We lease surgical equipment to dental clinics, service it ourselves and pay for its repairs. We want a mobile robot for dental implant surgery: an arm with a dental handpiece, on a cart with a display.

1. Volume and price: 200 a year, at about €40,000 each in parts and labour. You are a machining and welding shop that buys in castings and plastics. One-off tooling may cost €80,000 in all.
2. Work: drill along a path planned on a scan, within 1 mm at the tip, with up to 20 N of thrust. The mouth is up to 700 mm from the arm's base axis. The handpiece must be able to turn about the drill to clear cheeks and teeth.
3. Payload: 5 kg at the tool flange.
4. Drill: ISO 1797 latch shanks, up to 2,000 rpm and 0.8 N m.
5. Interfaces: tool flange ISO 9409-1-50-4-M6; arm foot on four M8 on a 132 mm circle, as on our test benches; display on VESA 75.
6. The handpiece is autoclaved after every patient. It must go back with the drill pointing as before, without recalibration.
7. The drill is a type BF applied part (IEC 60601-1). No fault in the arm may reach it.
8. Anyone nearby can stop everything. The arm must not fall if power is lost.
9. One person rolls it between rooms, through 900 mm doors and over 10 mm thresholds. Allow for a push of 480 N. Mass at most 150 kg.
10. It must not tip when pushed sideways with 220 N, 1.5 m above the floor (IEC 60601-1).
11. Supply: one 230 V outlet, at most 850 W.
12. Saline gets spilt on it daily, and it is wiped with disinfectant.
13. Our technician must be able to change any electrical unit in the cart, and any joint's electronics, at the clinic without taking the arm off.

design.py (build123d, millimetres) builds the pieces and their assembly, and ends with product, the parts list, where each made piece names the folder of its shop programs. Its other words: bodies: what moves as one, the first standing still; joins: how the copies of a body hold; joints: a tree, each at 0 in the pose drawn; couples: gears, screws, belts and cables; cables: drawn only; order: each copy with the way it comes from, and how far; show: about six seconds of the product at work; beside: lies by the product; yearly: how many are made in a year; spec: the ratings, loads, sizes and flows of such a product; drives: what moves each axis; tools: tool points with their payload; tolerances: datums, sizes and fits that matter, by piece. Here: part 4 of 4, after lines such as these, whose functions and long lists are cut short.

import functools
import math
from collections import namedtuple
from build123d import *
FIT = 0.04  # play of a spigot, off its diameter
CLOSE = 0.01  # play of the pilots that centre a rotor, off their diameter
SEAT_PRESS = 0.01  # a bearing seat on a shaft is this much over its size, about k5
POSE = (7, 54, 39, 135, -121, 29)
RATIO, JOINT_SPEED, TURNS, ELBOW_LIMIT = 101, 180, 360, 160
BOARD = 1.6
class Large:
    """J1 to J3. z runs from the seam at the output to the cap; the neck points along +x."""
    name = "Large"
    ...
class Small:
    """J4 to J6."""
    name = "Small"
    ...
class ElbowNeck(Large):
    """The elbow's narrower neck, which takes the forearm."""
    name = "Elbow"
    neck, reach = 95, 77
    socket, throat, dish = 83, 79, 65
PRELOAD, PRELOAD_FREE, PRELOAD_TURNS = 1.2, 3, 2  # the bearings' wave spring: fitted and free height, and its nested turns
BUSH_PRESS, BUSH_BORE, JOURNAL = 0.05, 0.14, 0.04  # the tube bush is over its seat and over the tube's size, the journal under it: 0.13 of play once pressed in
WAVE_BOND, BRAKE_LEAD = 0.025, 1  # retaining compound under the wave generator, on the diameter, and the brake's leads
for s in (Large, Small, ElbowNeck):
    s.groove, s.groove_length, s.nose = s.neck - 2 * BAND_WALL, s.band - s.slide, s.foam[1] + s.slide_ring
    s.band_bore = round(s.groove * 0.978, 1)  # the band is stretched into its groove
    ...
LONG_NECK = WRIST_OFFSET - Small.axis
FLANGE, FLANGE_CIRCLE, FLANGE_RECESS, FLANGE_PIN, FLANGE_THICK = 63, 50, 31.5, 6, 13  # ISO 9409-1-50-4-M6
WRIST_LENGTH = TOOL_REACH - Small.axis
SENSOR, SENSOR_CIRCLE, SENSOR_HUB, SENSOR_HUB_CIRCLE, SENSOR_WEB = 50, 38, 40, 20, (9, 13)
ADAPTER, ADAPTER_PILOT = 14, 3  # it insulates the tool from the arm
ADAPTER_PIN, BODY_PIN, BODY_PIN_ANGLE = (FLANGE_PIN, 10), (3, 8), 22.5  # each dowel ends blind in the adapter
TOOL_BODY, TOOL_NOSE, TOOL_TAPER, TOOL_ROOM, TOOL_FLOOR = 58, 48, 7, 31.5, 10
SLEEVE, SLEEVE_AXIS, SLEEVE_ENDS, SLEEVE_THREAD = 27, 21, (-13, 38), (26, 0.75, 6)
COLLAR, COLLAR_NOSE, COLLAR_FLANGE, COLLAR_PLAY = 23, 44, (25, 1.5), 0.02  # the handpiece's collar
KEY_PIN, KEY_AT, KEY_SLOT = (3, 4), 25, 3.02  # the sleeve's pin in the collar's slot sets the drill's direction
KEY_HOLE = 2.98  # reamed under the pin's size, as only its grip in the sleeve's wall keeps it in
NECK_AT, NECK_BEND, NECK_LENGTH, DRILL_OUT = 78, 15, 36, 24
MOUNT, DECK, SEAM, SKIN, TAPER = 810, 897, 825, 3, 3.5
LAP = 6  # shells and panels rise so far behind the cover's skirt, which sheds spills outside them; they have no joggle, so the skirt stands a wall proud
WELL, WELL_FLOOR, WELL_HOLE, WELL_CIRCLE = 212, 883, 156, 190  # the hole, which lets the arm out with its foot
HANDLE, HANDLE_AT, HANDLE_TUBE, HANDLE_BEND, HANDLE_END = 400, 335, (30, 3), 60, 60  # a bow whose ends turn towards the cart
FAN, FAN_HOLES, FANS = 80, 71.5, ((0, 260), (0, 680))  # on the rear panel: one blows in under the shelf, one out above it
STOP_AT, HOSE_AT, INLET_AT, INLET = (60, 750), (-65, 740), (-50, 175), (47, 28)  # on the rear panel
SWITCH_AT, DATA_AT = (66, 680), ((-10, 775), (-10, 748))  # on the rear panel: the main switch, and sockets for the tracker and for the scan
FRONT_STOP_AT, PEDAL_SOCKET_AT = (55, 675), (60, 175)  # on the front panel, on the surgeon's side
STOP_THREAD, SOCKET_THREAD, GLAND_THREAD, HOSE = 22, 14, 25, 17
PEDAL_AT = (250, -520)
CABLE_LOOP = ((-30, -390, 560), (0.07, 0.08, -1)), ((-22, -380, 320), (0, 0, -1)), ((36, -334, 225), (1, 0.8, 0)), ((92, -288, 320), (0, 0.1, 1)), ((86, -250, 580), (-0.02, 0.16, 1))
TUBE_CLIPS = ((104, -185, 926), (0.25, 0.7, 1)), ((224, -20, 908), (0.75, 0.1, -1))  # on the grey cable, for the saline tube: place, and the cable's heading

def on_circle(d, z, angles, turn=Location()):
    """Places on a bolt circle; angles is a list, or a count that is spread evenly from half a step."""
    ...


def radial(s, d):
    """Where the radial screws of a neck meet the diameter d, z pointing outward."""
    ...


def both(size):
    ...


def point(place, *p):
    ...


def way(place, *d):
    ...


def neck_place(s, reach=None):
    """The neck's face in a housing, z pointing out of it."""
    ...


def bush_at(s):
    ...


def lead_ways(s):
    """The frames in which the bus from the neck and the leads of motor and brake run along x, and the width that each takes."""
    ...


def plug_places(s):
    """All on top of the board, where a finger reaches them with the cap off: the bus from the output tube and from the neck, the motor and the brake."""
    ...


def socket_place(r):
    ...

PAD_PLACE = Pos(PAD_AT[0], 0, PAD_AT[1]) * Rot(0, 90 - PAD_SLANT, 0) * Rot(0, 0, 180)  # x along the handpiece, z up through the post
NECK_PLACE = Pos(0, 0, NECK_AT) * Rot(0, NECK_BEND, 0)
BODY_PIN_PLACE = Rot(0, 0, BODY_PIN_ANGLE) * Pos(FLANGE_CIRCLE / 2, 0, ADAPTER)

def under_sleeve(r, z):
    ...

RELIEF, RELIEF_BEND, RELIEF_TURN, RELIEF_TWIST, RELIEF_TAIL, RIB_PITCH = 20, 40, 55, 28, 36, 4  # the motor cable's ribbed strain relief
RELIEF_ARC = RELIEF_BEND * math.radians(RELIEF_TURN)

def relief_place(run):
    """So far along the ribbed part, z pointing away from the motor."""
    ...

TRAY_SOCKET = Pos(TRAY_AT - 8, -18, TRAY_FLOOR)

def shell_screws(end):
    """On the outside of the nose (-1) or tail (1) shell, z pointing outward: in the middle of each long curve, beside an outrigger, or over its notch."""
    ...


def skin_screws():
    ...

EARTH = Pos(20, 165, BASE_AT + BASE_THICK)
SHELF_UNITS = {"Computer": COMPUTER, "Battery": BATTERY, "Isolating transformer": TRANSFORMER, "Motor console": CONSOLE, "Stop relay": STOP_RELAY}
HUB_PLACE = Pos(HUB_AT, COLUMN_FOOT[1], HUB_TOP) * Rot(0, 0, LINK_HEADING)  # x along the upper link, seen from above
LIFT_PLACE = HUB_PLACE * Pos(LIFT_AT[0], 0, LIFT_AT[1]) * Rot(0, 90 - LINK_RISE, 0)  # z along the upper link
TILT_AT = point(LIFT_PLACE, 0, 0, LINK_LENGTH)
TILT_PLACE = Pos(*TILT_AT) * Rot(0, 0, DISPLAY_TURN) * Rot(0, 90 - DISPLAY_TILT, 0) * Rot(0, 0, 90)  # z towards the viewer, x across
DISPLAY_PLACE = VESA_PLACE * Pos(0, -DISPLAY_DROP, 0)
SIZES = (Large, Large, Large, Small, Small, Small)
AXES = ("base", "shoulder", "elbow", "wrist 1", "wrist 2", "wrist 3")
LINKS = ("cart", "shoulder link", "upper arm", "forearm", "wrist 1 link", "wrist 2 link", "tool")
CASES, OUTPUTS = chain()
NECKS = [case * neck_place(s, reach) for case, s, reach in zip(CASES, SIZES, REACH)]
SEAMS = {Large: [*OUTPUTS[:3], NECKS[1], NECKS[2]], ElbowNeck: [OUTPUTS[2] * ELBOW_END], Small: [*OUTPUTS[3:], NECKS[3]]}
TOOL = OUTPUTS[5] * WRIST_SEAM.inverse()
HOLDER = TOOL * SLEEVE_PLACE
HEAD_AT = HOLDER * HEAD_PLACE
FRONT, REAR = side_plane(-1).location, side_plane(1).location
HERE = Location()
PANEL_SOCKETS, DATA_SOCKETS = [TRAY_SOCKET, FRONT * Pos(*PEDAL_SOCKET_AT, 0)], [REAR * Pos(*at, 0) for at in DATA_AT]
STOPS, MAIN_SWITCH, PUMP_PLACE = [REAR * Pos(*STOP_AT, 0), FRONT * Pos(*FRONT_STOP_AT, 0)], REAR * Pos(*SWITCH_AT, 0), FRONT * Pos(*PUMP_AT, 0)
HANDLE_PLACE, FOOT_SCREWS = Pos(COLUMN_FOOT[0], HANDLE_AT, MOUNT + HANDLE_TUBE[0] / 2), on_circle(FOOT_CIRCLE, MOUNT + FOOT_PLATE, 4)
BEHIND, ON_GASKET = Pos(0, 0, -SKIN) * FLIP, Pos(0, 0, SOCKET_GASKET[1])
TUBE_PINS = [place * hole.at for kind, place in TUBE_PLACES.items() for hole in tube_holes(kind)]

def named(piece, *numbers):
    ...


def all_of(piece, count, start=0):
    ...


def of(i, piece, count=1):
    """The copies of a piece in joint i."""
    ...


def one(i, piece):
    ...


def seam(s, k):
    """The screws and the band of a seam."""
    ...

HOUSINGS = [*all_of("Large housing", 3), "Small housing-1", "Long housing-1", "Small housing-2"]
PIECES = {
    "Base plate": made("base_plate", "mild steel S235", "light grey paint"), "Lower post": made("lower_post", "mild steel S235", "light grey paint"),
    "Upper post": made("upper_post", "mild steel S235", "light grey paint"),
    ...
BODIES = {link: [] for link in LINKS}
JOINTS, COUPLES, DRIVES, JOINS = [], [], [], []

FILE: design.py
for i, s in enumerate(SIZES):
    rides = i < 2  # the housing is the moving side
    case, output, rotor, screws = LINKS[i + rides], LINKS[i + 1 - rides], f"{AXES[i]} rotor", len(s.cap_angles)
    for piece, count in {"cap": 1, "cap gasket": 1, "cap screw": screws, "gear case": 1, "gear screw": s.gear_count, "front bearing plate": 1, "shaft seal": 1, "bearing outer ring": 2,
                         "preload spring": 1, "stator": 1, "rear bearing plate": 1, "lead bush": 1, "brake solenoid": 1, "brake pin": 1, "solenoid screw": 2, "board spacer": screws, "cap spacer": screws,
                         "drive board": 1, "bus plug": 2, "motor plug": 1, "brake plug": 1}.items():
        BODIES[case] += of(i, piece, count)
    BODIES[case].append(HOUSINGS[i])
    BODIES[output] += [*seam(s, i % 3)[0], *of(i, "output screw", s.out_count), *(one(i, p) for p in ("band", "foam ring", "slide ring", "output flange", "output tube", "inner seal", "tube liner", "flexspline", "output encoder ring"))]
    BODIES[rotor] = [*of(i, "bearing inner ring", 2), *of(i, "friction washer", 2), *(one(i, p) for p in ("rotor shaft", "rotor", "wave generator", "tube bush", "brake star wheel", "clutch spring", "motor encoder ring"))]
    limits = (180 - ELBOW_LIMIT, 180 + ELBOW_LIMIT) if i == 2 else (-TURNS, TURNS)
    line = {"type": "hinge", "at": point(CASES[i]), "axis": way(CASES[i])}
    JOINTS += [{"name": AXES[i], "on": LINKS[i], "moves": LINKS[i + 1], **line, "range": [limit - POSE[i] for limit in limits]},
               {"name": f"{AXES[i]} motor", "on": case, "moves": rotor, **line, "at": point(CASES[i], 0, 0, s.stack[0])}]
    COUPLES.append({"follows": f"{AXES[i]} motor", "drive": AXES[i], "ratio": RATIO if rides else -RATIO, "between": [one(i, "wave generator"), one(i, "flexspline")], "unit": True})
    DRIVES.append({"joint": AXES[i], "by": [one(i, "stator"), one(i, "rotor")], "rated": s.rated, "peak": s.peak, "speed": JOINT_SPEED, "brake": True})
    shaft = one(i, "rotor shaft")
    JOINS += [[one(i, "stator"), HOUSINGS[i], "glue"], [one(i, "rotor"), shaft, "glue"], [one(i, "wave generator"), shaft, "glue"],  # epoxy and retaining compound
              *([ring_, shaft, "press"] for ring_ in of(i, "bearing inner ring", 2)), [one(i, "tube bush"), shaft, "press"],
              [one(i, "shaft seal"), one(i, "front bearing plate"), "press"], [one(i, "inner seal"), one(i, "output flange"), "press"],
              [one(i, "output tube"), one(i, "output flange"), "glue"], [one(i, "tube liner"), one(i, "output tube"), "glue"],
              *([plug, one(i, "drive board"), "solder"] for plug in (*of(i, "bus plug", 2), one(i, "motor plug"), one(i, "brake plug")))]

BODIES["upper arm"] += ["Upper tube-1", *all_of("Upper tube fitting", 2), *named("Tube pin", 1, 2), *seam(Large, 3)[0], *seam(Large, 4)[0], *named("Large band", 4, 5)]
BODIES["forearm"] += ["Elbow-1", "Elbow fitting-1", "Forearm tube-1", "Wrist fitting-1", *named("Tube pin", 3, 4), *seam(ElbowNeck, 0)[0], *seam(Small, 3)[0], "Elbow band-1", "Small band-4"]
ADAPTER_SLEEVES = all_of("Tool screw sleeve", 4), all_of("Body screw sleeve", 3)
BODIES["tool"] += [*sum(ADAPTER_SLEEVES, []), *(f"{p}-1" for p in ("Sensor housing", "Force sensor", "Tool flange", "Flange seal", "Tool socket", "Adapter plate", "Adapter pin", "Tool body", "Bracket", "Bracket screw", "Sleeve post", "Knob",
                                        "Post pin", "Clamp sleeve", "Key pin", "Handpiece collar", "Collar seal", "Ring nut", "Motor set screw", "Micromotor", "Strain relief", "Handpiece", "Body pin")),
                   *all_of("Sensor screw", 6), *all_of("Flange screw", 6), *all_of("Tool screw", 4), *all_of("Screw plug", 4), *all_of("Body screw", 3), *all_of("Bracket pin", 2)]
BODIES |= {"spindle": ["Chuck-1", "Implant drill-1"], "support swivel": ["Support swivel-1"], "support link": ["Support link-1", "Tilt knob-1"],
           "display": ["Support head-1", "Display-1", "Screen-1", *all_of("Display screw", 4)]}
JOINTS += [{"name": "drill", "type": "hinge", "on": "tool", "moves": "spindle", "at": point(HEAD_AT), "axis": way(HEAD_AT, 0, 0, -1)},
           {"name": "display swing", "type": "hinge", "on": "cart", "moves": "support swivel", "at": point(HUB_PLACE), "axis": (0, 0, 1), "range": [-150, 25], "holds_by": ["Support column-1", "Support swivel-1"]},
           {"name": "display lift", "type": "hinge", "on": "support swivel", "moves": "support link", "at": point(LIFT_PLACE), "axis": way(LIFT_PLACE, 0, -1, 0), "range": [-5, 30],
            "holds_by": ["Support swivel-1", "Support link-1"]},
           {"name": "display tilt", "type": "hinge", "on": "support link", "moves": "display", "at": TILT_AT, "axis": way(TILT_PLACE, 1, 0, 0), "range": [-10, 20], "holds_by": ["Support link-1", "Support head-1"]}]
DRIVES.append({"joint": "drill", "by": ["Handpiece-1", "Chuck-1"], "rated": 0.5, "peak": 0.8, "speed": 12000})
JOINS += [*([post, plate, "weld"] for kind, end in (("Lower post", "Base plate-1"), ("Upper post", "Arm plate-1")) for post in all_of(kind, 4) for plate in (end, "Shelf-1")),  # MIG fillet welds
          *([cleat, "Base plate-1", "weld"] for cleat in all_of("Shell cleat", 2)), ["Push handle-1", "Arm plate-1", "weld"], *([plug, "Push handle-1", "press"] for plug in all_of("Handle plug", 2)),
          *([pin, "Arm plate-1", "press"] for pin in all_of("Foot pin", 2)), ["Rating plate-1", "Front panel-1", "glue"], ["Lug seal-1", "Arm plate-1", "glue"], ["Mains inlet-1", "Rear panel-1", "snap"],
          ["Inlet eave-1", "Rear panel-1", "glue"], *([rib, f"{side} panel-1", "glue"] for rib, side in zip(all_of("Panel rib", 4), ("Front", "Front", "Rear", "Rear"))),  # solvent cement
          *([pin, f"{tube} tube-1", "press"] for pin, tube in zip(all_of("Tube pin", 4), ("Upper", "Upper", "Forearm", "Forearm"))),
          ["Foot seal-1", "Foot-1", "press"],  # stretched on
          ["Post pin-1", "Bracket-1", "press"], ["Key pin-1", "Clamp sleeve-1", "press"], ["Collar seal-1", "Handpiece collar-1", "glue"], ["Handpiece collar-1", "Handpiece-1", "glue"],  # autoclavable epoxy
          *([sleeve, "Adapter plate-1", "glue"] for sleeve in sum(ADAPTER_SLEEVES, [])), ["Body pin-1", "Adapter plate-1", "press"], *([plug, "Tool body-1", "press"] for plug in all_of("Screw plug", 4)),
          *([fitting, "Upper tube-1", "glue"] for fitting in all_of("Upper tube fitting", 2)), ["Elbow fitting-1", "Forearm tube-1", "glue"], ["Wrist fitting-1", "Forearm tube-1", "glue"],
          ["Adapter pin-1", "Adapter plate-1", "press"], *([pin, "Tool body-1", "press"] for pin in all_of("Bracket pin", 2)), ["Sleeve post-1", "Clamp sleeve-1", "weld"],  # laser weld
          ["Implant drill-1", "Chuck-1", "snap"]]


# ---------------------------------------------------------------- order of assembly
def put(names, place=None, d=(0, 0, 1), travel=60):
    names = [names] if isinstance(names, str) else list(names)
    return {"put": names, "from": way(place, *d), "travel": travel} if place else {"put": names}


def each(names, places, travel=30):
    """Screws that each come along their own axis."""
    return [put(name, place, travel=travel) for name, place in zip(names, places)]


def group(name, *steps):
    return {"group": name, "steps": list(steps)}


UP, DOWN = (0, 0, 1), (0, 0, -1)


def module(i):
    """A joint is built on the bench: motor and gear from the output end, then brake, encoders and board from the other."""
    s, case, screws = SIZES[i], CASES[i], len(SIZES[i].cap_angles)
    front = lambda names: put(names, case, DOWN, s.board_at + 20)
    back = lambda names: put(names, case, UP, s.board_at - 20)
    (inner_front, inner_rear), (outer_front, outer_rear) = of(i, "bearing inner ring", 2), of(i, "bearing outer ring", 2)
    tag, (lower_washer, upper_washer) = AXES[i], of(i, "friction washer", 2)
    return [group(f"{tag} rotor", put(one(i, "rotor shaft")), front(one(i, "rotor")), front([inner_front, outer_front]), back([inner_rear, outer_rear]), back(one(i, "tube bush"))),
            group(f"{tag} front plate", put(one(i, "front bearing plate")), front(one(i, "shaft seal"))),
            group(f"{tag} output", put(one(i, "output flange")), back(one(i, "inner seal")), back(one(i, "output tube"))),
            group(f"{tag} board", put(one(i, "drive board")), back([*of(i, "bus plug", 2), one(i, "motor plug"), one(i, "brake plug")])),
            group(f"{tag} joint", put(HOUSINGS[i]), front(one(i, "stator")), front(f"@{tag} rotor"), front(f"@{tag} front plate"),
                  front([one(i, "gear case"), one(i, "flexspline"), one(i, "wave generator")]), front(of(i, "gear screw", s.gear_count)),
                  front(f"@{tag} output"), front(of(i, "output screw", s.out_count)),
                  back(one(i, "preload spring")), back(one(i, "rear bearing plate")), back(one(i, "lead bush")), back(of(i, "board spacer", screws)),
                  back(lower_washer), back(one(i, "brake star wheel")), back(upper_washer), back(one(i, "clutch spring")),
                  back(one(i, "motor encoder ring")), back(one(i, "output encoder ring")), front(one(i, "tube liner")), back([one(i, "brake solenoid"), one(i, "brake pin")]), back(of(i, "solenoid screw", 2)),
                  back(f"@{tag} board"), back(of(i, "cap spacer", screws)))]


def close_cap(i):
    """Once the harness is plugged in at the joint's board."""
    return [put(names, CASES[i], UP, SIZES[i].body / 2) for names in (one(i, "cap gasket"), one(i, "cap"), of(i, "cap screw", len(SIZES[i].cap_angles)))]


def close_seam(s, k):
    screws, band = seam(s, k)
    return [*each(screws, [SEAMS[s][k] * at for at in radial(s, s.groove)]), {"put": [band], "in_place": "opened"}]  # the band is a closed ring that is stretched over the screws


def mount(i, what):
    """Slide ring and foam ring, and then the next link, go onto the output of J3 to J6."""
    return [*(put(one(i, piece), OUTPUTS[i], DOWN, 30) for piece in ("slide ring", "foam ring")), put(what, OUTPUTS[i], DOWN, 40), *close_seam(SIZES[i], i % 3)]


def screw_in(name, places, start=0):
    return each(all_of(name, len(places), start), places)


def from_under_skirt(name, panel, *moves):
    """A panel slides down its own slope until it is clear of the cover's skirt, and then comes away."""
    return {"put": [name], "path": [way(panel, 0, -LAP - 2, 0), *moves]}


def foot_screw(name, place):
    """Down through the well. For the two that lie under the shoulder's neck, the brake pin of J1 is lifted by hand and the shoulder is turned aside"""
    x, y, _ = point(place)
    return {"put": [name], "path": [(0, 0, 200)] if x > 0 else [(0, 0, WELL_FLOOR - MOUNT + 10), (0, math.copysign(30, y), 0), (0, 0, 200)]}


NOSE_SCREWS, TAIL_SCREWS = shell_screws(-1), shell_screws(1)


# The screws of gears, output flanges, seams, solenoids, spacers, foot, castors, ballast, shelf units and sensor get medium thread lock; none goes near the caps or covers.
# The bus is threaded from joint to joint as each seam is closed, with its contacts loose. The caps are still off: the contacts latch into their plugs on top of the boards,
#   each bundle is tied to the nearest cap spacer, and the caps go on last.
# For service, both panels and the nose shell come off with the cover and the arm in place, and the battery, the control box and all other units slide out at the nose.
#   The arm lifts out through the well with its foot, its bus unplugged at the control box; that frees the cover, and the cover the tail shell.
ORDER = [
    put("Base plate-1"), put(all_of("Lower post", 4), HERE), put("Shelf-1", HERE), put(all_of("Upper post", 4), HERE), put("Arm plate-1", HERE),
    put(all_of("Shell cleat", 2), HERE, UP, 30), put("Push handle-1", HERE), put(all_of("Handle plug", 2), HERE, (0, -1, 0), 20),
    *(put([f"Castor fork-{n}", f"Castor wheel-{n}"], HERE, DOWN) for n in range(1, 5)), put(all_of("Steadying foot", 2), HERE, DOWN), put(all_of("Castor screw", 24), HERE, DOWN, 14),
    put("Ballast plate-1", HERE, DOWN), put(all_of("Ballast screw", 4), HERE, DOWN, 32),
    put(all_of("Edge guard", 2) + all_of("Plate grommet", 2), HERE, UP, 16), put("Earth lock washer-1", HERE), put("Earth lug-1", HERE), put("Earth screw-1", HERE),
    *(put(f"{name}-1", HERE, (-1, 0, 0), 560) for name in list(SHELF_UNITS)[::-1]),
    *({"put": [name], "path": [(0, 0, 145), (-500, 0, 0)]} for name in all_of("Unit screw", 4 * len(SHELF_UNITS))), put("Control box-1", HERE, (-1, 0, 0), 560), put(all_of("Control box screw", 4), HERE, DOWN, 22),
    put(all_of("Foot pin", 2), HERE), put(all_of("Well spacer", 4) + all_of("Tray spacer", 2), HERE), put("Lug seal-1", HERE),
    put("Tail shell-1", HERE, (1, 0, 0), 300), *screw_in("Skin screw", TAIL_SCREWS, len(NOSE_SCREWS)),
    group("top cover", put("Top cover-1"), put("Socket gasket-1", HERE), put("Panel socket-1", HERE), put("Socket nut-1", HERE, DOWN)), put("@top cover", HERE, UP, 160), put(all_of("Cover screw", 6), HERE),
    put("Support column-1", HERE), put(all_of("Column screw", 2), HERE, DOWN, 25),
    group("front panel", put("Front panel-1"), put(named("Panel rib", 1, 2), FRONT, DOWN), put(["Rating plate-1", "Emergency stop button-2", "Pedal socket-1", "Saline pump-1"], FRONT),
          put(["Stop button nut-2", "Socket nut-2", *all_of("Pump screw", 2)], FRONT, DOWN)),
    group("rear panel", put("Rear panel-1"), put(named("Panel rib", 3, 4) + all_of("Fan", 2), REAR, DOWN), put(["Inlet eave-1", *all_of("Fan louvre", 2)], REAR), put(all_of("Fan screw", 8), REAR),
          put(["Emergency stop button-1", "Main switch-1", "Mains inlet-1", "Hose gland-1", *all_of("Data socket", 2)], REAR),
          put([*named("Stop button nut", 1, 3), *named("Socket nut", 3, 4), "Gland nut-1", *all_of("Fan nut", 8)], REAR, DOWN)),
    *(step for i in range(6) for step in module(i)),
    group("shoulder", put("@base joint"), put("Large foam ring-2", OUTPUTS[1]), put("Large slide ring-2", OUTPUTS[1]), put("@shoulder joint", OUTPUTS[1]), *close_seam(Large, 1)),
    group("arm base", put("Foot-1"), put("Large foam ring-1", OUTPUTS[0]), put("Large slide ring-1", OUTPUTS[0]), put("@shoulder", OUTPUTS[0]), *close_seam(Large, 0)),
    put("@arm base", HERE, UP, 120), *map(foot_screw, all_of("Foot screw", 4), FOOT_SCREWS),
    {"put": ["Foot seal-1"], "in_place": "opened"},  # the boot is stretched onto the foot before the shoulder goes on, and is turned down here
    from_under_skirt("@front panel", FRONT, (0, -80, 0)), from_under_skirt("@rear panel", REAR, (0, 95, 0), (0, 0, -35), (0, 200, 0)),  # the rear one passes under the handle
    *screw_in("Skin screw", skin_screws()[len(NOSE_SCREWS + TAIL_SCREWS):], len(NOSE_SCREWS + TAIL_SCREWS)),
    {"put": ["Nose shell-1"], "path": [(-1, 0, -LAP - 1), (-300, 0, 0)]}, *screw_in("Skin screw", NOSE_SCREWS),
    group("upper tube", put("Upper tube-1"), put("Upper tube fitting-1", NECKS[1], DOWN), put("Upper tube fitting-2", NECKS[1]), *screw_in("Tube pin", TUBE_PINS[:2])),
    put("@upper tube", NECKS[1]), *close_seam(Large, 3),
    put("@elbow joint", NECKS[1]), *close_seam(Large, 4), *mount(2, "Elbow-1"),
    group("forearm tube", put("Forearm tube-1"), put("Elbow fitting-1", NECKS[3]), put("Wrist fitting-1", NECKS[3], DOWN), *screw_in("Tube pin", TUBE_PINS[2:], 2)),
    put("@forearm tube", NECKS[3], DOWN), *close_seam(ElbowNeck, 0),
    put("@wrist 1 joint", NECKS[3], DOWN), *close_seam(Small, 3), *mount(3, "@wrist 2 joint"), *mount(4, "@wrist 3 joint"),
    group("flange", put("Tool flange-1"), {"put": ["Flange seal-1"], "in_place": "opened"}),  # the O-ring is stretched on
    group("sensor", put("Sensor housing-1"), put("Force sensor-1", TOOL), put(all_of("Sensor screw", 6), TOOL, DOWN), put("Tool socket-1", TOOL * socket_place(0)), put("@flange", TOOL), put(all_of("Flange screw", 6), TOOL)),
    *mount(5, "@sensor"), *(step for i in range(6) for step in close_cap(i)),
    group("adapter", put("Adapter plate-1"), put(["Adapter pin-1", *ADAPTER_SLEEVES[0]], TOOL, DOWN), put(["Body pin-1", *ADAPTER_SLEEVES[1]], TOOL)),
    group("tool body", put("Tool body-1"), put(all_of("Bracket pin", 2), TOOL), put("Bracket-1", TOOL), put("Bracket screw-1", TOOL, DOWN, 70), put("Post pin-1", TOOL * PAD_PLACE),
          put("@adapter", TOOL, DOWN), put(all_of("Body screw", 3), TOOL, DOWN)),
    put("@tool body", TOOL), put(all_of("Tool screw", 4), TOOL, UP, 70), put(all_of("Screw plug", 4), TOOL),
    group("sleeve", put("Clamp sleeve-1"), put(["Sleeve post-1", "Key pin-1"], TOOL * PAD_PLACE, DOWN)), put("@sleeve", TOOL * PAD_PLACE), put("Knob-1", TOOL * PAD_PLACE, DOWN, 22),
    group("handpiece", put(["Handpiece-1", "Chuck-1"]), put("Handpiece collar-1", HOLDER, DOWN, 30), {"put": ["Collar seal-1"], "in_place": "poured"}), put("@handpiece", HOLDER),
    {"put": ["Ring nut-1"], "path": [tuple(run * v for v in way(HOLDER * place)) for run, place in ((NECK_AT - COLLAR_NOSE, HERE), (NECK_LENGTH + 30, NECK_PLACE))]},
    put(["Micromotor-1", "Strain relief-1"], HOLDER, DOWN, 70), put("Motor set screw-1", HOLDER * under_sleeve(0, 0), UP, 10), put("Implant drill-1", HEAD_AT, DOWN, 20),
    {"put": all_of("Tube clip", 2), "in_place": "threaded"},
    put(["Support swivel-1", "Support link-1", "Tilt knob-1", "Support head-1"], HERE), put(["Display-1", "Screen-1"], DISPLAY_PLACE), put(all_of("Display screw", 4), DISPLAY_PLACE, DOWN, 14), put("Pedal-1", HERE)]

# ---------------------------------------------------------------- electrics
# 230 V, 3.7 A: mains inlet (switch, fuses) > isolating transformer > backup unit > control box, computer, and through the stop relay the motor console. Earth goes from the inlet to its screw in the base plate.
#   The main switch works the backup unit's remote input: off, it stops the inverter and opens both poles of the output, with or without mains. Its lamp shows that the output is live.
# 48 V, 8 A, with RS-485: control box > foot > J1 board > J2 > J3 (2 x 1.5 mm2) > J4 > J5 > J6 (2 x 1 mm2) > the force sensor's tool board > tool socket (24 V, 1 A).
#   The control box can give 12 A and is set to 8; every core and plug of the bus bears the 12. It has no jacket: its fine-stranded PTFE cores lie loose in the output tubes' liners, and wind round each other as a joint turns.
# Each drive board: its bridge feeds the stator through the motor plug; its 12 V, 1 A converter and a low-side switch lift the brake pin through the brake plug;
#   its 3.3 V, 0.15 A regulator feeds the controller, an optical reader over the motor's code ring, and a magnetic one over the output ring.
#   Both are absolute, and are read over SPI. The output ring tells which of the motor's 101 turns the joint is in, and the code ring gives the rotor's angle within that turn.
#   So when the bus comes back after a stop, each joint knows its fine angle and commutates with its pin still down, and the drill backs out along its axis with no homing move.
# 24 V, 5 A: motor console > tray socket > the grey cable > micromotor and its Hall sensors. 24 V, 0.4 A: motor console > saline pump, which runs whenever the drill does.
#   The console's output floats, and the adapter plate insulates the tool from the arm, so no fault in the arm or its bus reaches the drill.
#   The saline bag on its drip stand, and the single-use tube from it through the pump and the clips to the spray pipe, come with each operation
# 12 V, 4 A: computer > display (through the black hose, with its video lead) and both fans. Ethernet joins the computer to the control box, the motor console and both data sockets.
#   One socket takes the scan; the other feeds the optical tracker, which stands apart and follows markers on the jaw and on the bracket
# 24 V safety chain, two channels: rear stop button, front stop button and the pedal's stop, in series > the control box's safety board > its safety outputs > the stop relay's coils.
#   A stop cuts all seven drives. The relay takes the 230 V off the motor console at once, so drill and pump stop. The arm is braked under power, the pins drop between the spokes
#   of the standing star wheels, and the 48 V contactors open after 0.5 s at the latest (stop category 1, IEC 60204-1).
# 24 V pedal inputs, hold-to-run: the left tread > control box, to guide the arm by hand; the right tread > motor console, to run drill and pump.
# Leads are drawn without their service loops and ties, and those of the bought units without their plugs
def at(body, place, p, d):
    return [body, point(place, *p), way(place, *d)]


def back_along(run):
    return [[body, p, tuple(-v for v in d)] for body, p, d in run[::-1]]


def case_of(i):
    return LINKS[i + (i < 2)]


def on_top(s, plug):
    """The height at which leads enter a plug."""
    return s.board_at + BOARD + plug[2] - 2


def up_the_tube(i, side):
    """From a joint's output through its hollow shaft to the plug on top of the board; side counts the cores across."""
    s, case, body = SIZES[i], CASES[i], case_of(i)
    top, y = on_top(s, s.bus_plug), side * s.core
    return [at(LINKS[i + (i >= 2)], OUTPUTS[i], (0, y, s.gear_face - s.web), UP), at(body, case, (0, y, top - s.bend), UP),
            *(at(body, case, (x, y, top), (-1, 0, 0)) for x in (-s.bend, s.bus_plug[0] / 2 - s.bus_at[0]))]


def over_the_edge(i, name, size, y, bend):
    """Up through the board's notch, and inward to the plug."""
    s, body = SIZES[i], case_of(i)
    frame, top = CASES[i] * lead_ways(s)[name][0], on_top(s, size)
    end = point(lead_ways(s)[name][0].inverse() * plug_places(s)[name])[0] + size[0] / 2
    return [at(body, frame, (s.riser, y, top - bend), UP), *(at(body, frame, (x, y, top), (-1, 0, 0)) for x in (s.riser - bend, end))]


def out_of_neck(i, side):
    """From the plug on the board, down beside the motor and out along the neck."""
    s, case, body, y = SIZES[i], CASES[i], case_of(i), side * SIZES[i].core
    return [*back_along(over_the_edge(i, "neck", s.bus_plug, y, s.bend)), at(body, case, (s.riser, y, s.axis + s.bend), DOWN), at(body, case, (s.riser + s.bend, y, s.axis), (1, 0, 0))]


def cable(d, finish, *runs):
    return {"d": d, "finish": finish, "through": [p for run in runs for p in run]}


def in_cart(*stations):
    return [["cart", p, d] for p, d in stations]


def motor_lead(i, k):
    s, body = SIZES[i], case_of(i)
    frame, y = CASES[i] * lead_ways(s)["motor"][0], (1 - k) * s.wire
    hole = frame * Pos(s.lead_hole[0], 0, 0) * on_circle(1.2 * s.wire, 0, 3)[k]
    return [*(at(body, hole, (0, 0, z), UP) for z in (s.stack[1] + s.winding, s.plate_top + 1)), at(body, frame, (s.riser, y, s.board_at - 1), UP), *over_the_edge(i, "motor", s.motor_plug, y, 3.3 * s.wire)]


def brake_lead(i, y):
    s, body, bend = SIZES[i], case_of(i), 3.4 * BRAKE_LEAD
    frame, x, z = CASES[i] * lead_ways(s)["brake"][0], s.pin_circle / 2 - y, s.ring_top - 4
    return [at(body, frame, (x, -4, z), Y), *(at(body, frame, (along, y, z), X) for along in (x + 4 + y, s.riser - bend)), at(body, frame, (s.riser, y, z + bend), UP),
            *over_the_edge(i, "brake", s.brake_plug, y, bend)]


def joint_leads(i):
    return [*(cable(SIZES[i].wire, f"{colour} rubber", motor_lead(i, k)) for k, colour in enumerate(("red", "white", "blue"))),
            *(cable(BRAKE_LEAD, f"{colour} rubber", brake_lead(i, y)) for colour, y in zip(("red", "black"), both(BRAKE_LEAD)))]


def bus(side, finish):
    """One core of the bus, from the control box to the force sensor."""
    x, y = side * Large.core, side * Small.core
    feed = in_cart(((x - 30, -127, 540), BACK_Y), ((x - 30, -160, 575), UP), ((x - 30, -160, 700), UP), ((x - 15, -70, 750), Y), ((x, 0, MOUNT - 10), UP))
    elbow = [at("forearm", OUTPUTS[2], (0, x, -15), DOWN), at("forearm", SEAMS[ElbowNeck][0], (0, x, -20), UP)]
    return [cable(Large.core, finish, feed, up_the_tube(0, side)), cable(Large.core, finish, out_of_neck(0, side), up_the_tube(1, side)),
            cable(Large.core, finish, out_of_neck(1, side), back_along(out_of_neck(2, -side))),
            cable(Small.core, finish, back_along(up_the_tube(2, side)), elbow, back_along(out_of_neck(3, side))),
            *(cable(Small.core, finish, back_along(up_the_tube(i, side)), back_along(out_of_neck(i + 1, side))) for i in (3, 4)),
            cable(Small.core, finish, back_along(up_the_tube(5, side)), [at("tool", TOOL, (0, -y, SENSOR_WEB[1] - WRIST_LENGTH), UP)])]


def behind(place, depth):
    """Where a lead leaves the back of a part in a panel."""
    return [at("cart", place, (0, 0, -depth), DOWN)]


BLACK, YELLOW, X, Y, BACK_X, BACK_Y = "black rubber", "yellow rubber", (1, 0, 0), (0, 1, 0), (-1, 0, 0), (0, -1, 0)
CABLES = [
    *bus(-1, "red rubber"), *bus(0, "blue rubber"), *bus(1, BLACK),  # plus, the thin twisted data pair, minus
    cable(2, BLACK, [at("tool", TOOL * socket_place(r), (0, 0, 0), UP) for r in (SENSOR / 2, Small.body / 2 - 8)]),
    *(lead for i in range(6) for lead in joint_leads(i)),
    cable(5, "#a9a9a9 rubber", [at("tool", HOLDER * relief_place(RELIEF_ARC + RELIEF_TAIL), (0, 0, 0), UP)], [["tool", (-98, -452, 946), (0.33, -0.05, -1)], ["tool", (-78, -446, 875), (0.22, 0.1, -1)]],
          in_cart(((-60, -420, 790), (0.2, 0.25, -1)), *CABLE_LOOP, ((88, -222, 750), (0.05, 0.15, 1)), ((95, -208, 853), (0.05, 0.1, 1)), TUBE_CLIPS[0], ((150, -70, 952), (0.6, 1, 0)),
                  ((200, -26, 930), (1, 0.25, -0.7)), TUBE_CLIPS[1]), [at("cart", TRAY_SOCKET * ON_GASKET, (0, 0, 16), DOWN)]),
    cable(5, BLACK, behind(TRAY_SOCKET * ON_GASKET, 18), in_cart(((*point(TRAY_SOCKET)[:2], 780), DOWN), ((190, 60, 688), DOWN))),
    cable(HOSE, BLACK, [["support swivel", (208, 244, 1102), (1, 0, -0.6)]], in_cart(((242, 249, 1038), DOWN), ((222, 249, 962), (-0.55, 0, -1)), ((165, 249, 905), (-1, 0, -0.6)), ((105, 264, 872), (-1, 0.5, -0.7)),
                                                                                     ((66, 290, 800), DOWN)), [at("cart", REAR, (*HOSE_AT, z), DOWN) for z in (26, -11)]),
    cable(8, BLACK, [at("cart", REAR, (*HOSE_AT, -11), DOWN)], in_cart(((55, 100, 770), (-0.2, -1, 0)), ((20, 0, 770), (-0.6, -1, 0)), ((-20, -50, 698), DOWN))),
    cable(5, BLACK, [["support link", (48, 254, 1192), (-0.7, 0, -1)], ["display", (2, 252, 1135), (-1, 0, -0.8)], at("display", DISPLAY_PLACE, (10, -70, 0), UP)]),
    *(cable(4, BLACK, [["support link", (46, y, 1188), (-0.4, 0, -1)], ["display", (x, y, 1108), (-0.3, 0, -1)], ["display", (x - 30, y, 1042), (-1, 0, -0.3)], at("display", DISPLAY_PLACE, (side, -132, 13), UP)])
      for x, y, side in ((14, 244, 10), (21, 260, -10))),
    cable(7, BLACK, [at("cart", REAR, (*INLET_AT, -30), DOWN)], in_cart(((50, 160, 215), UP), ((50, 160, 690), UP), ((70, 90, 740), BACK_Y), ((100, -30, 708), DOWN))),
    cable(3, "green rubber", [at("cart", REAR, (INLET_AT[0] + 15, INLET_AT[1], -30), DOWN), at("cart", EARTH, (18, 0, 2.9), BACK_X)]),
    cable(7, BLACK, in_cart(((80, -30, 708), UP), ((40, 10, 785), (-0.7, 0.7, 0)), ((0, 50, 748), DOWN))),
    cable(7, BLACK, in_cart(((-15, 127, 660), Y), ((-15, 160, 625), DOWN), ((-15, 160, 590), DOWN), ((-15, 127, 555), BACK_Y))),
    cable(6, BLACK, in_cart(((-120, 17, 660), BACK_Y), ((-120, -22, 660), BACK_Y))),
    cable(6, BLACK, in_cart(((35, 100, 716), X), ((220, 100, 716), X))),
    cable(6, BLACK, in_cart(((220, 84, 712), BACK_X), ((196, 84, 688), DOWN))),
    cable(4, BLACK, behind(MAIN_SWITCH, 38), in_cart(((-SWITCH_AT[0], 127, 675), BACK_Y))),
    cable(4, BLACK, behind(PUMP_PLACE, SKIN + 5), in_cart(((-12, -160, 565), UP), ((-12, -160, 715), UP), ((90, -50, 768), (0.7, 1, 0)), ((160, 60, 688), DOWN))),
    *(cable(5, "blue rubber", behind(place, 18), in_cart(((x / 5, 120, 764), (-0.3, -1, 0)), ((x, 0, 764), BACK_Y), ((x - 20, -70, 698), DOWN))) for place, x in zip(DATA_SOCKETS, (-25, -55))),
    cable(4, "blue rubber", in_cart(((-5, -85, 698), UP), ((60, 0, 750), (0.7, 1, 0)), ((120, 80, 688), DOWN))),
    cable(5, "blue rubber", in_cart(((-50, -122, 660), BACK_Y), ((-50, -160, 625), DOWN), ((-50, -160, 590), DOWN), ((-50, -127, 555), Y))),
    cable(4, YELLOW, behind(STOPS[0], 38), in_cart(((-25, 150, 740), X), ((5, 158, 700), DOWN), ((5, 158, 620), DOWN), ((5, 158, 595), DOWN), ((5, 127, 565), BACK_Y))),
    cable(4, YELLOW, behind(STOPS[1], 38), in_cart(((38, -148, 668), (-1, 0, -0.3)), ((20, -160, 630), DOWN), ((20, -160, 595), DOWN), ((20, -127, 562), Y))),
    cable(4, YELLOW, in_cart(((248, 25, 586), UP), ((248, 25, 635), UP), ((248, 60, 670), Y))),
    cable(4, YELLOW, behind(PANEL_SOCKETS[1], 18), in_cart(((PEDAL_SOCKET_AT[0], -127, 175), Y))),
    cable(3, BLACK, behind(PANEL_SOCKETS[1], 18), in_cart(((5, -160, 260), UP), ((5, -160, 700), UP), ((70, -60, 745), (0.5, 1, 0)), ((100, 52, 688), DOWN))),
    cable(5, BLACK, [at("cart", PANEL_SOCKETS[1], (0, 0, 16), UP)], in_cart(((95, -310, 90), DOWN), ((150, -390, 4), (1, -0.3, 0)), ((PEDAL_AT[0], PEDAL_AT[1] + 60, 12), BACK_Y))),
    *(cable(3, BLACK, [at("cart", REAR, (-36, z, -SKIN - 25), DOWN)], in_cart(((x, 154, z + 30), UP), ((x, 154, 725), UP), ((x + 8, 100, 785), BACK_Y), ((x + 8, 0, 775), BACK_Y), ((x - 30, -60, 698), DOWN)))
      for x, (_, z) in zip((30, 38), FANS))]

def fit(d, z, size, place=HERE):
    return {"at": point(place, 0, 0, z), "d": d, "size": size, "ra": 0.8}


def preload_face(r, z, band=0.05):
    """One of the faces that set the fitted height of the bearings' wave spring."""
    return {"at": (-r, 0, z), "place": band}


def housing_fits(s, reach):
    return {"general": "ISO 2768-mK", "features": [fit(s.gear, s.gear_flange + 2, "H7"), fit(s.stator[0], s.stack[0], "H8"), fit(s.register, s.floor - 1, "H7"), fit(s.socket, -2, "H8", neck_place(s, reach)),
                                                   preload_face(s.gear_circle / 2, s.gear_seat, 0.1)]}


def flange_fits(*fits, position=0.02):
    return {"features": [{**feature, "position": position} for feature in fits]}


TOLERANCES = {"Large housing": housing_fits(Large, Large.reach), "Small housing": housing_fits(Small, Small.reach), "Long housing": housing_fits(Small, LONG_NECK),
              **{f"{s.name} front bearing plate": {"features": [fit(s.gear - CLOSE, s.gear_back + 2, "h6"), {**fit(s.gear_pilot - CLOSE, s.gear_back - 1, "h5"), "position": 0.01},
                                                                {**fit(s.bearing[1], s.gear_seat + 2, "H7"), "position": 0.01}]} for s in (Large, Small)},
              **{f"{s.name} rear bearing plate": {"features": [fit(s.register - CLOSE, s.floor - 1, "h6"), fit(s.bearing[1], s.rear_seat + 2, "H7"),
                                                               preload_face(s.bearing[1] / 2 - 1, s.rear_seat + s.bearing[2] + PRELOAD)]} for s in (Large, Small)},
              **{f"{s.name} output tube": {"features": [fit(s.tube[0] - JOURNAL, bush_at(s) + 3, "h7")]} for s in (Large, Small)},
              "Clamp sleeve": {"features": [fit(COLLAR, SLEEVE_ENDS[1] - 4, "H7"), fit(KEY_HOLE, -1, "H7", under_sleeve(SLEEVE / 2, KEY_AT))]},
              "Handpiece collar": {"features": [fit(COLLAR - COLLAR_PLAY, SLEEVE_ENDS[1] - 4, "h6"),
                                                fit(KEY_SLOT, -0.7, "H7", under_sleeve(COLLAR / 2, KEY_AT + KEY_PIN[0] - KEY_SLOT / 2))]},  # the key slot's width, at its round end
              **{f"{s.name} rotor shaft": {"features": [{**fit(s.bearing[0] + SEAT_PRESS, z + 2, "js5"), "ra": 0.4} for z in (s.gear_seat, s.rear_seat)]
                                           + [{**fit(s.inner_seal[0], s.pilot_top - 1, "h8"), "ra": 0.4}]
                                           + [preload_face((s.bearing[0] + s.rotor[1]) / 4, z) for z in (s.gear_seat + s.bearing[2], s.rear_seat)]} for s in (Large, Small)},
              "Tool flange": flange_fits(fit(FLANGE_PIN, -3, "H7", Pos(FLANGE_CIRCLE / 2, 0, 0)), fit(FLANGE_RECESS, -2, "H7")),
              "Tool body": flange_fits(fit(BODY_PIN[0], 2, "H7", BODY_PIN_PLACE), fit(TOOL_ROOM, ADAPTER + 2, "H7")),
              "Adapter plate": flange_fits(fit(FLANGE_PIN, 3, "H7", Pos(FLANGE_CIRCLE / 2, 0, 0)), fit(BODY_PIN[0], -2, "H7", BODY_PIN_PLACE),
                                           fit(FLANGE_RECESS - FIT, -2, "h7"), fit(TOOL_ROOM - FIT, ADAPTER + 2, "h7"), position=0.06)}  # the drill's tip is calibrated once the tool is on

ABOVE, ON_BONE, AT_DEPTH = (dict(zip(AXES, angles)) for angles in ((23.4, -4.8, 22.2, 19, 38.1, -43.7), (24.3, -12.2, 25, 14.5, 37.5, -43.1), (24.5, -14.3, 26, 13.3, 37.3, -42.9)))

product = {
    "name": "Dental implant surgery robot arm on a cart",
    "yearly": 200,
    "pieces": PIECES, "bodies": BODIES, "joins": JOINS, "joints": JOINTS, "couples": COUPLES, "drives": DRIVES, "order": ORDER, "cables": CABLES,
    "tools": [{"on": "Tool flange-1", "at": point(TOOL), "payload_kg": 5}],
    "beside": ["Pedal-1"], "tolerances": TOLERANCES,
    "show": [{"move": ABOVE, "seconds": 2}, {"move": ON_BONE, "seconds": 1}, {"move": {**AT_DEPTH, "drill": 1440}, "seconds": 2, "steady": True}, {"move": {**ABOVE, "drill": 2160}, "seconds": 1}],
    "spec": {"grams": 148000,
             "volts": 230, "watts": 850,  # arm 430, motor console 150, computer with display and fans 130, losses and battery charging 140
             "loads": [{"on": "Push handle-1", "newtons": 480, "way": BACK_Y, "at": point(HANDLE_PLACE, HANDLE / 2 - HANDLE_BEND, HANDLE_TUBE[0] / 2, 0)}],  # over a 10 mm threshold
             "mates": [["Tool flange-1", "PCD 50"], ["Foot-1", "PCD 132"], ["Display-1", "VESA 75"]]},
}
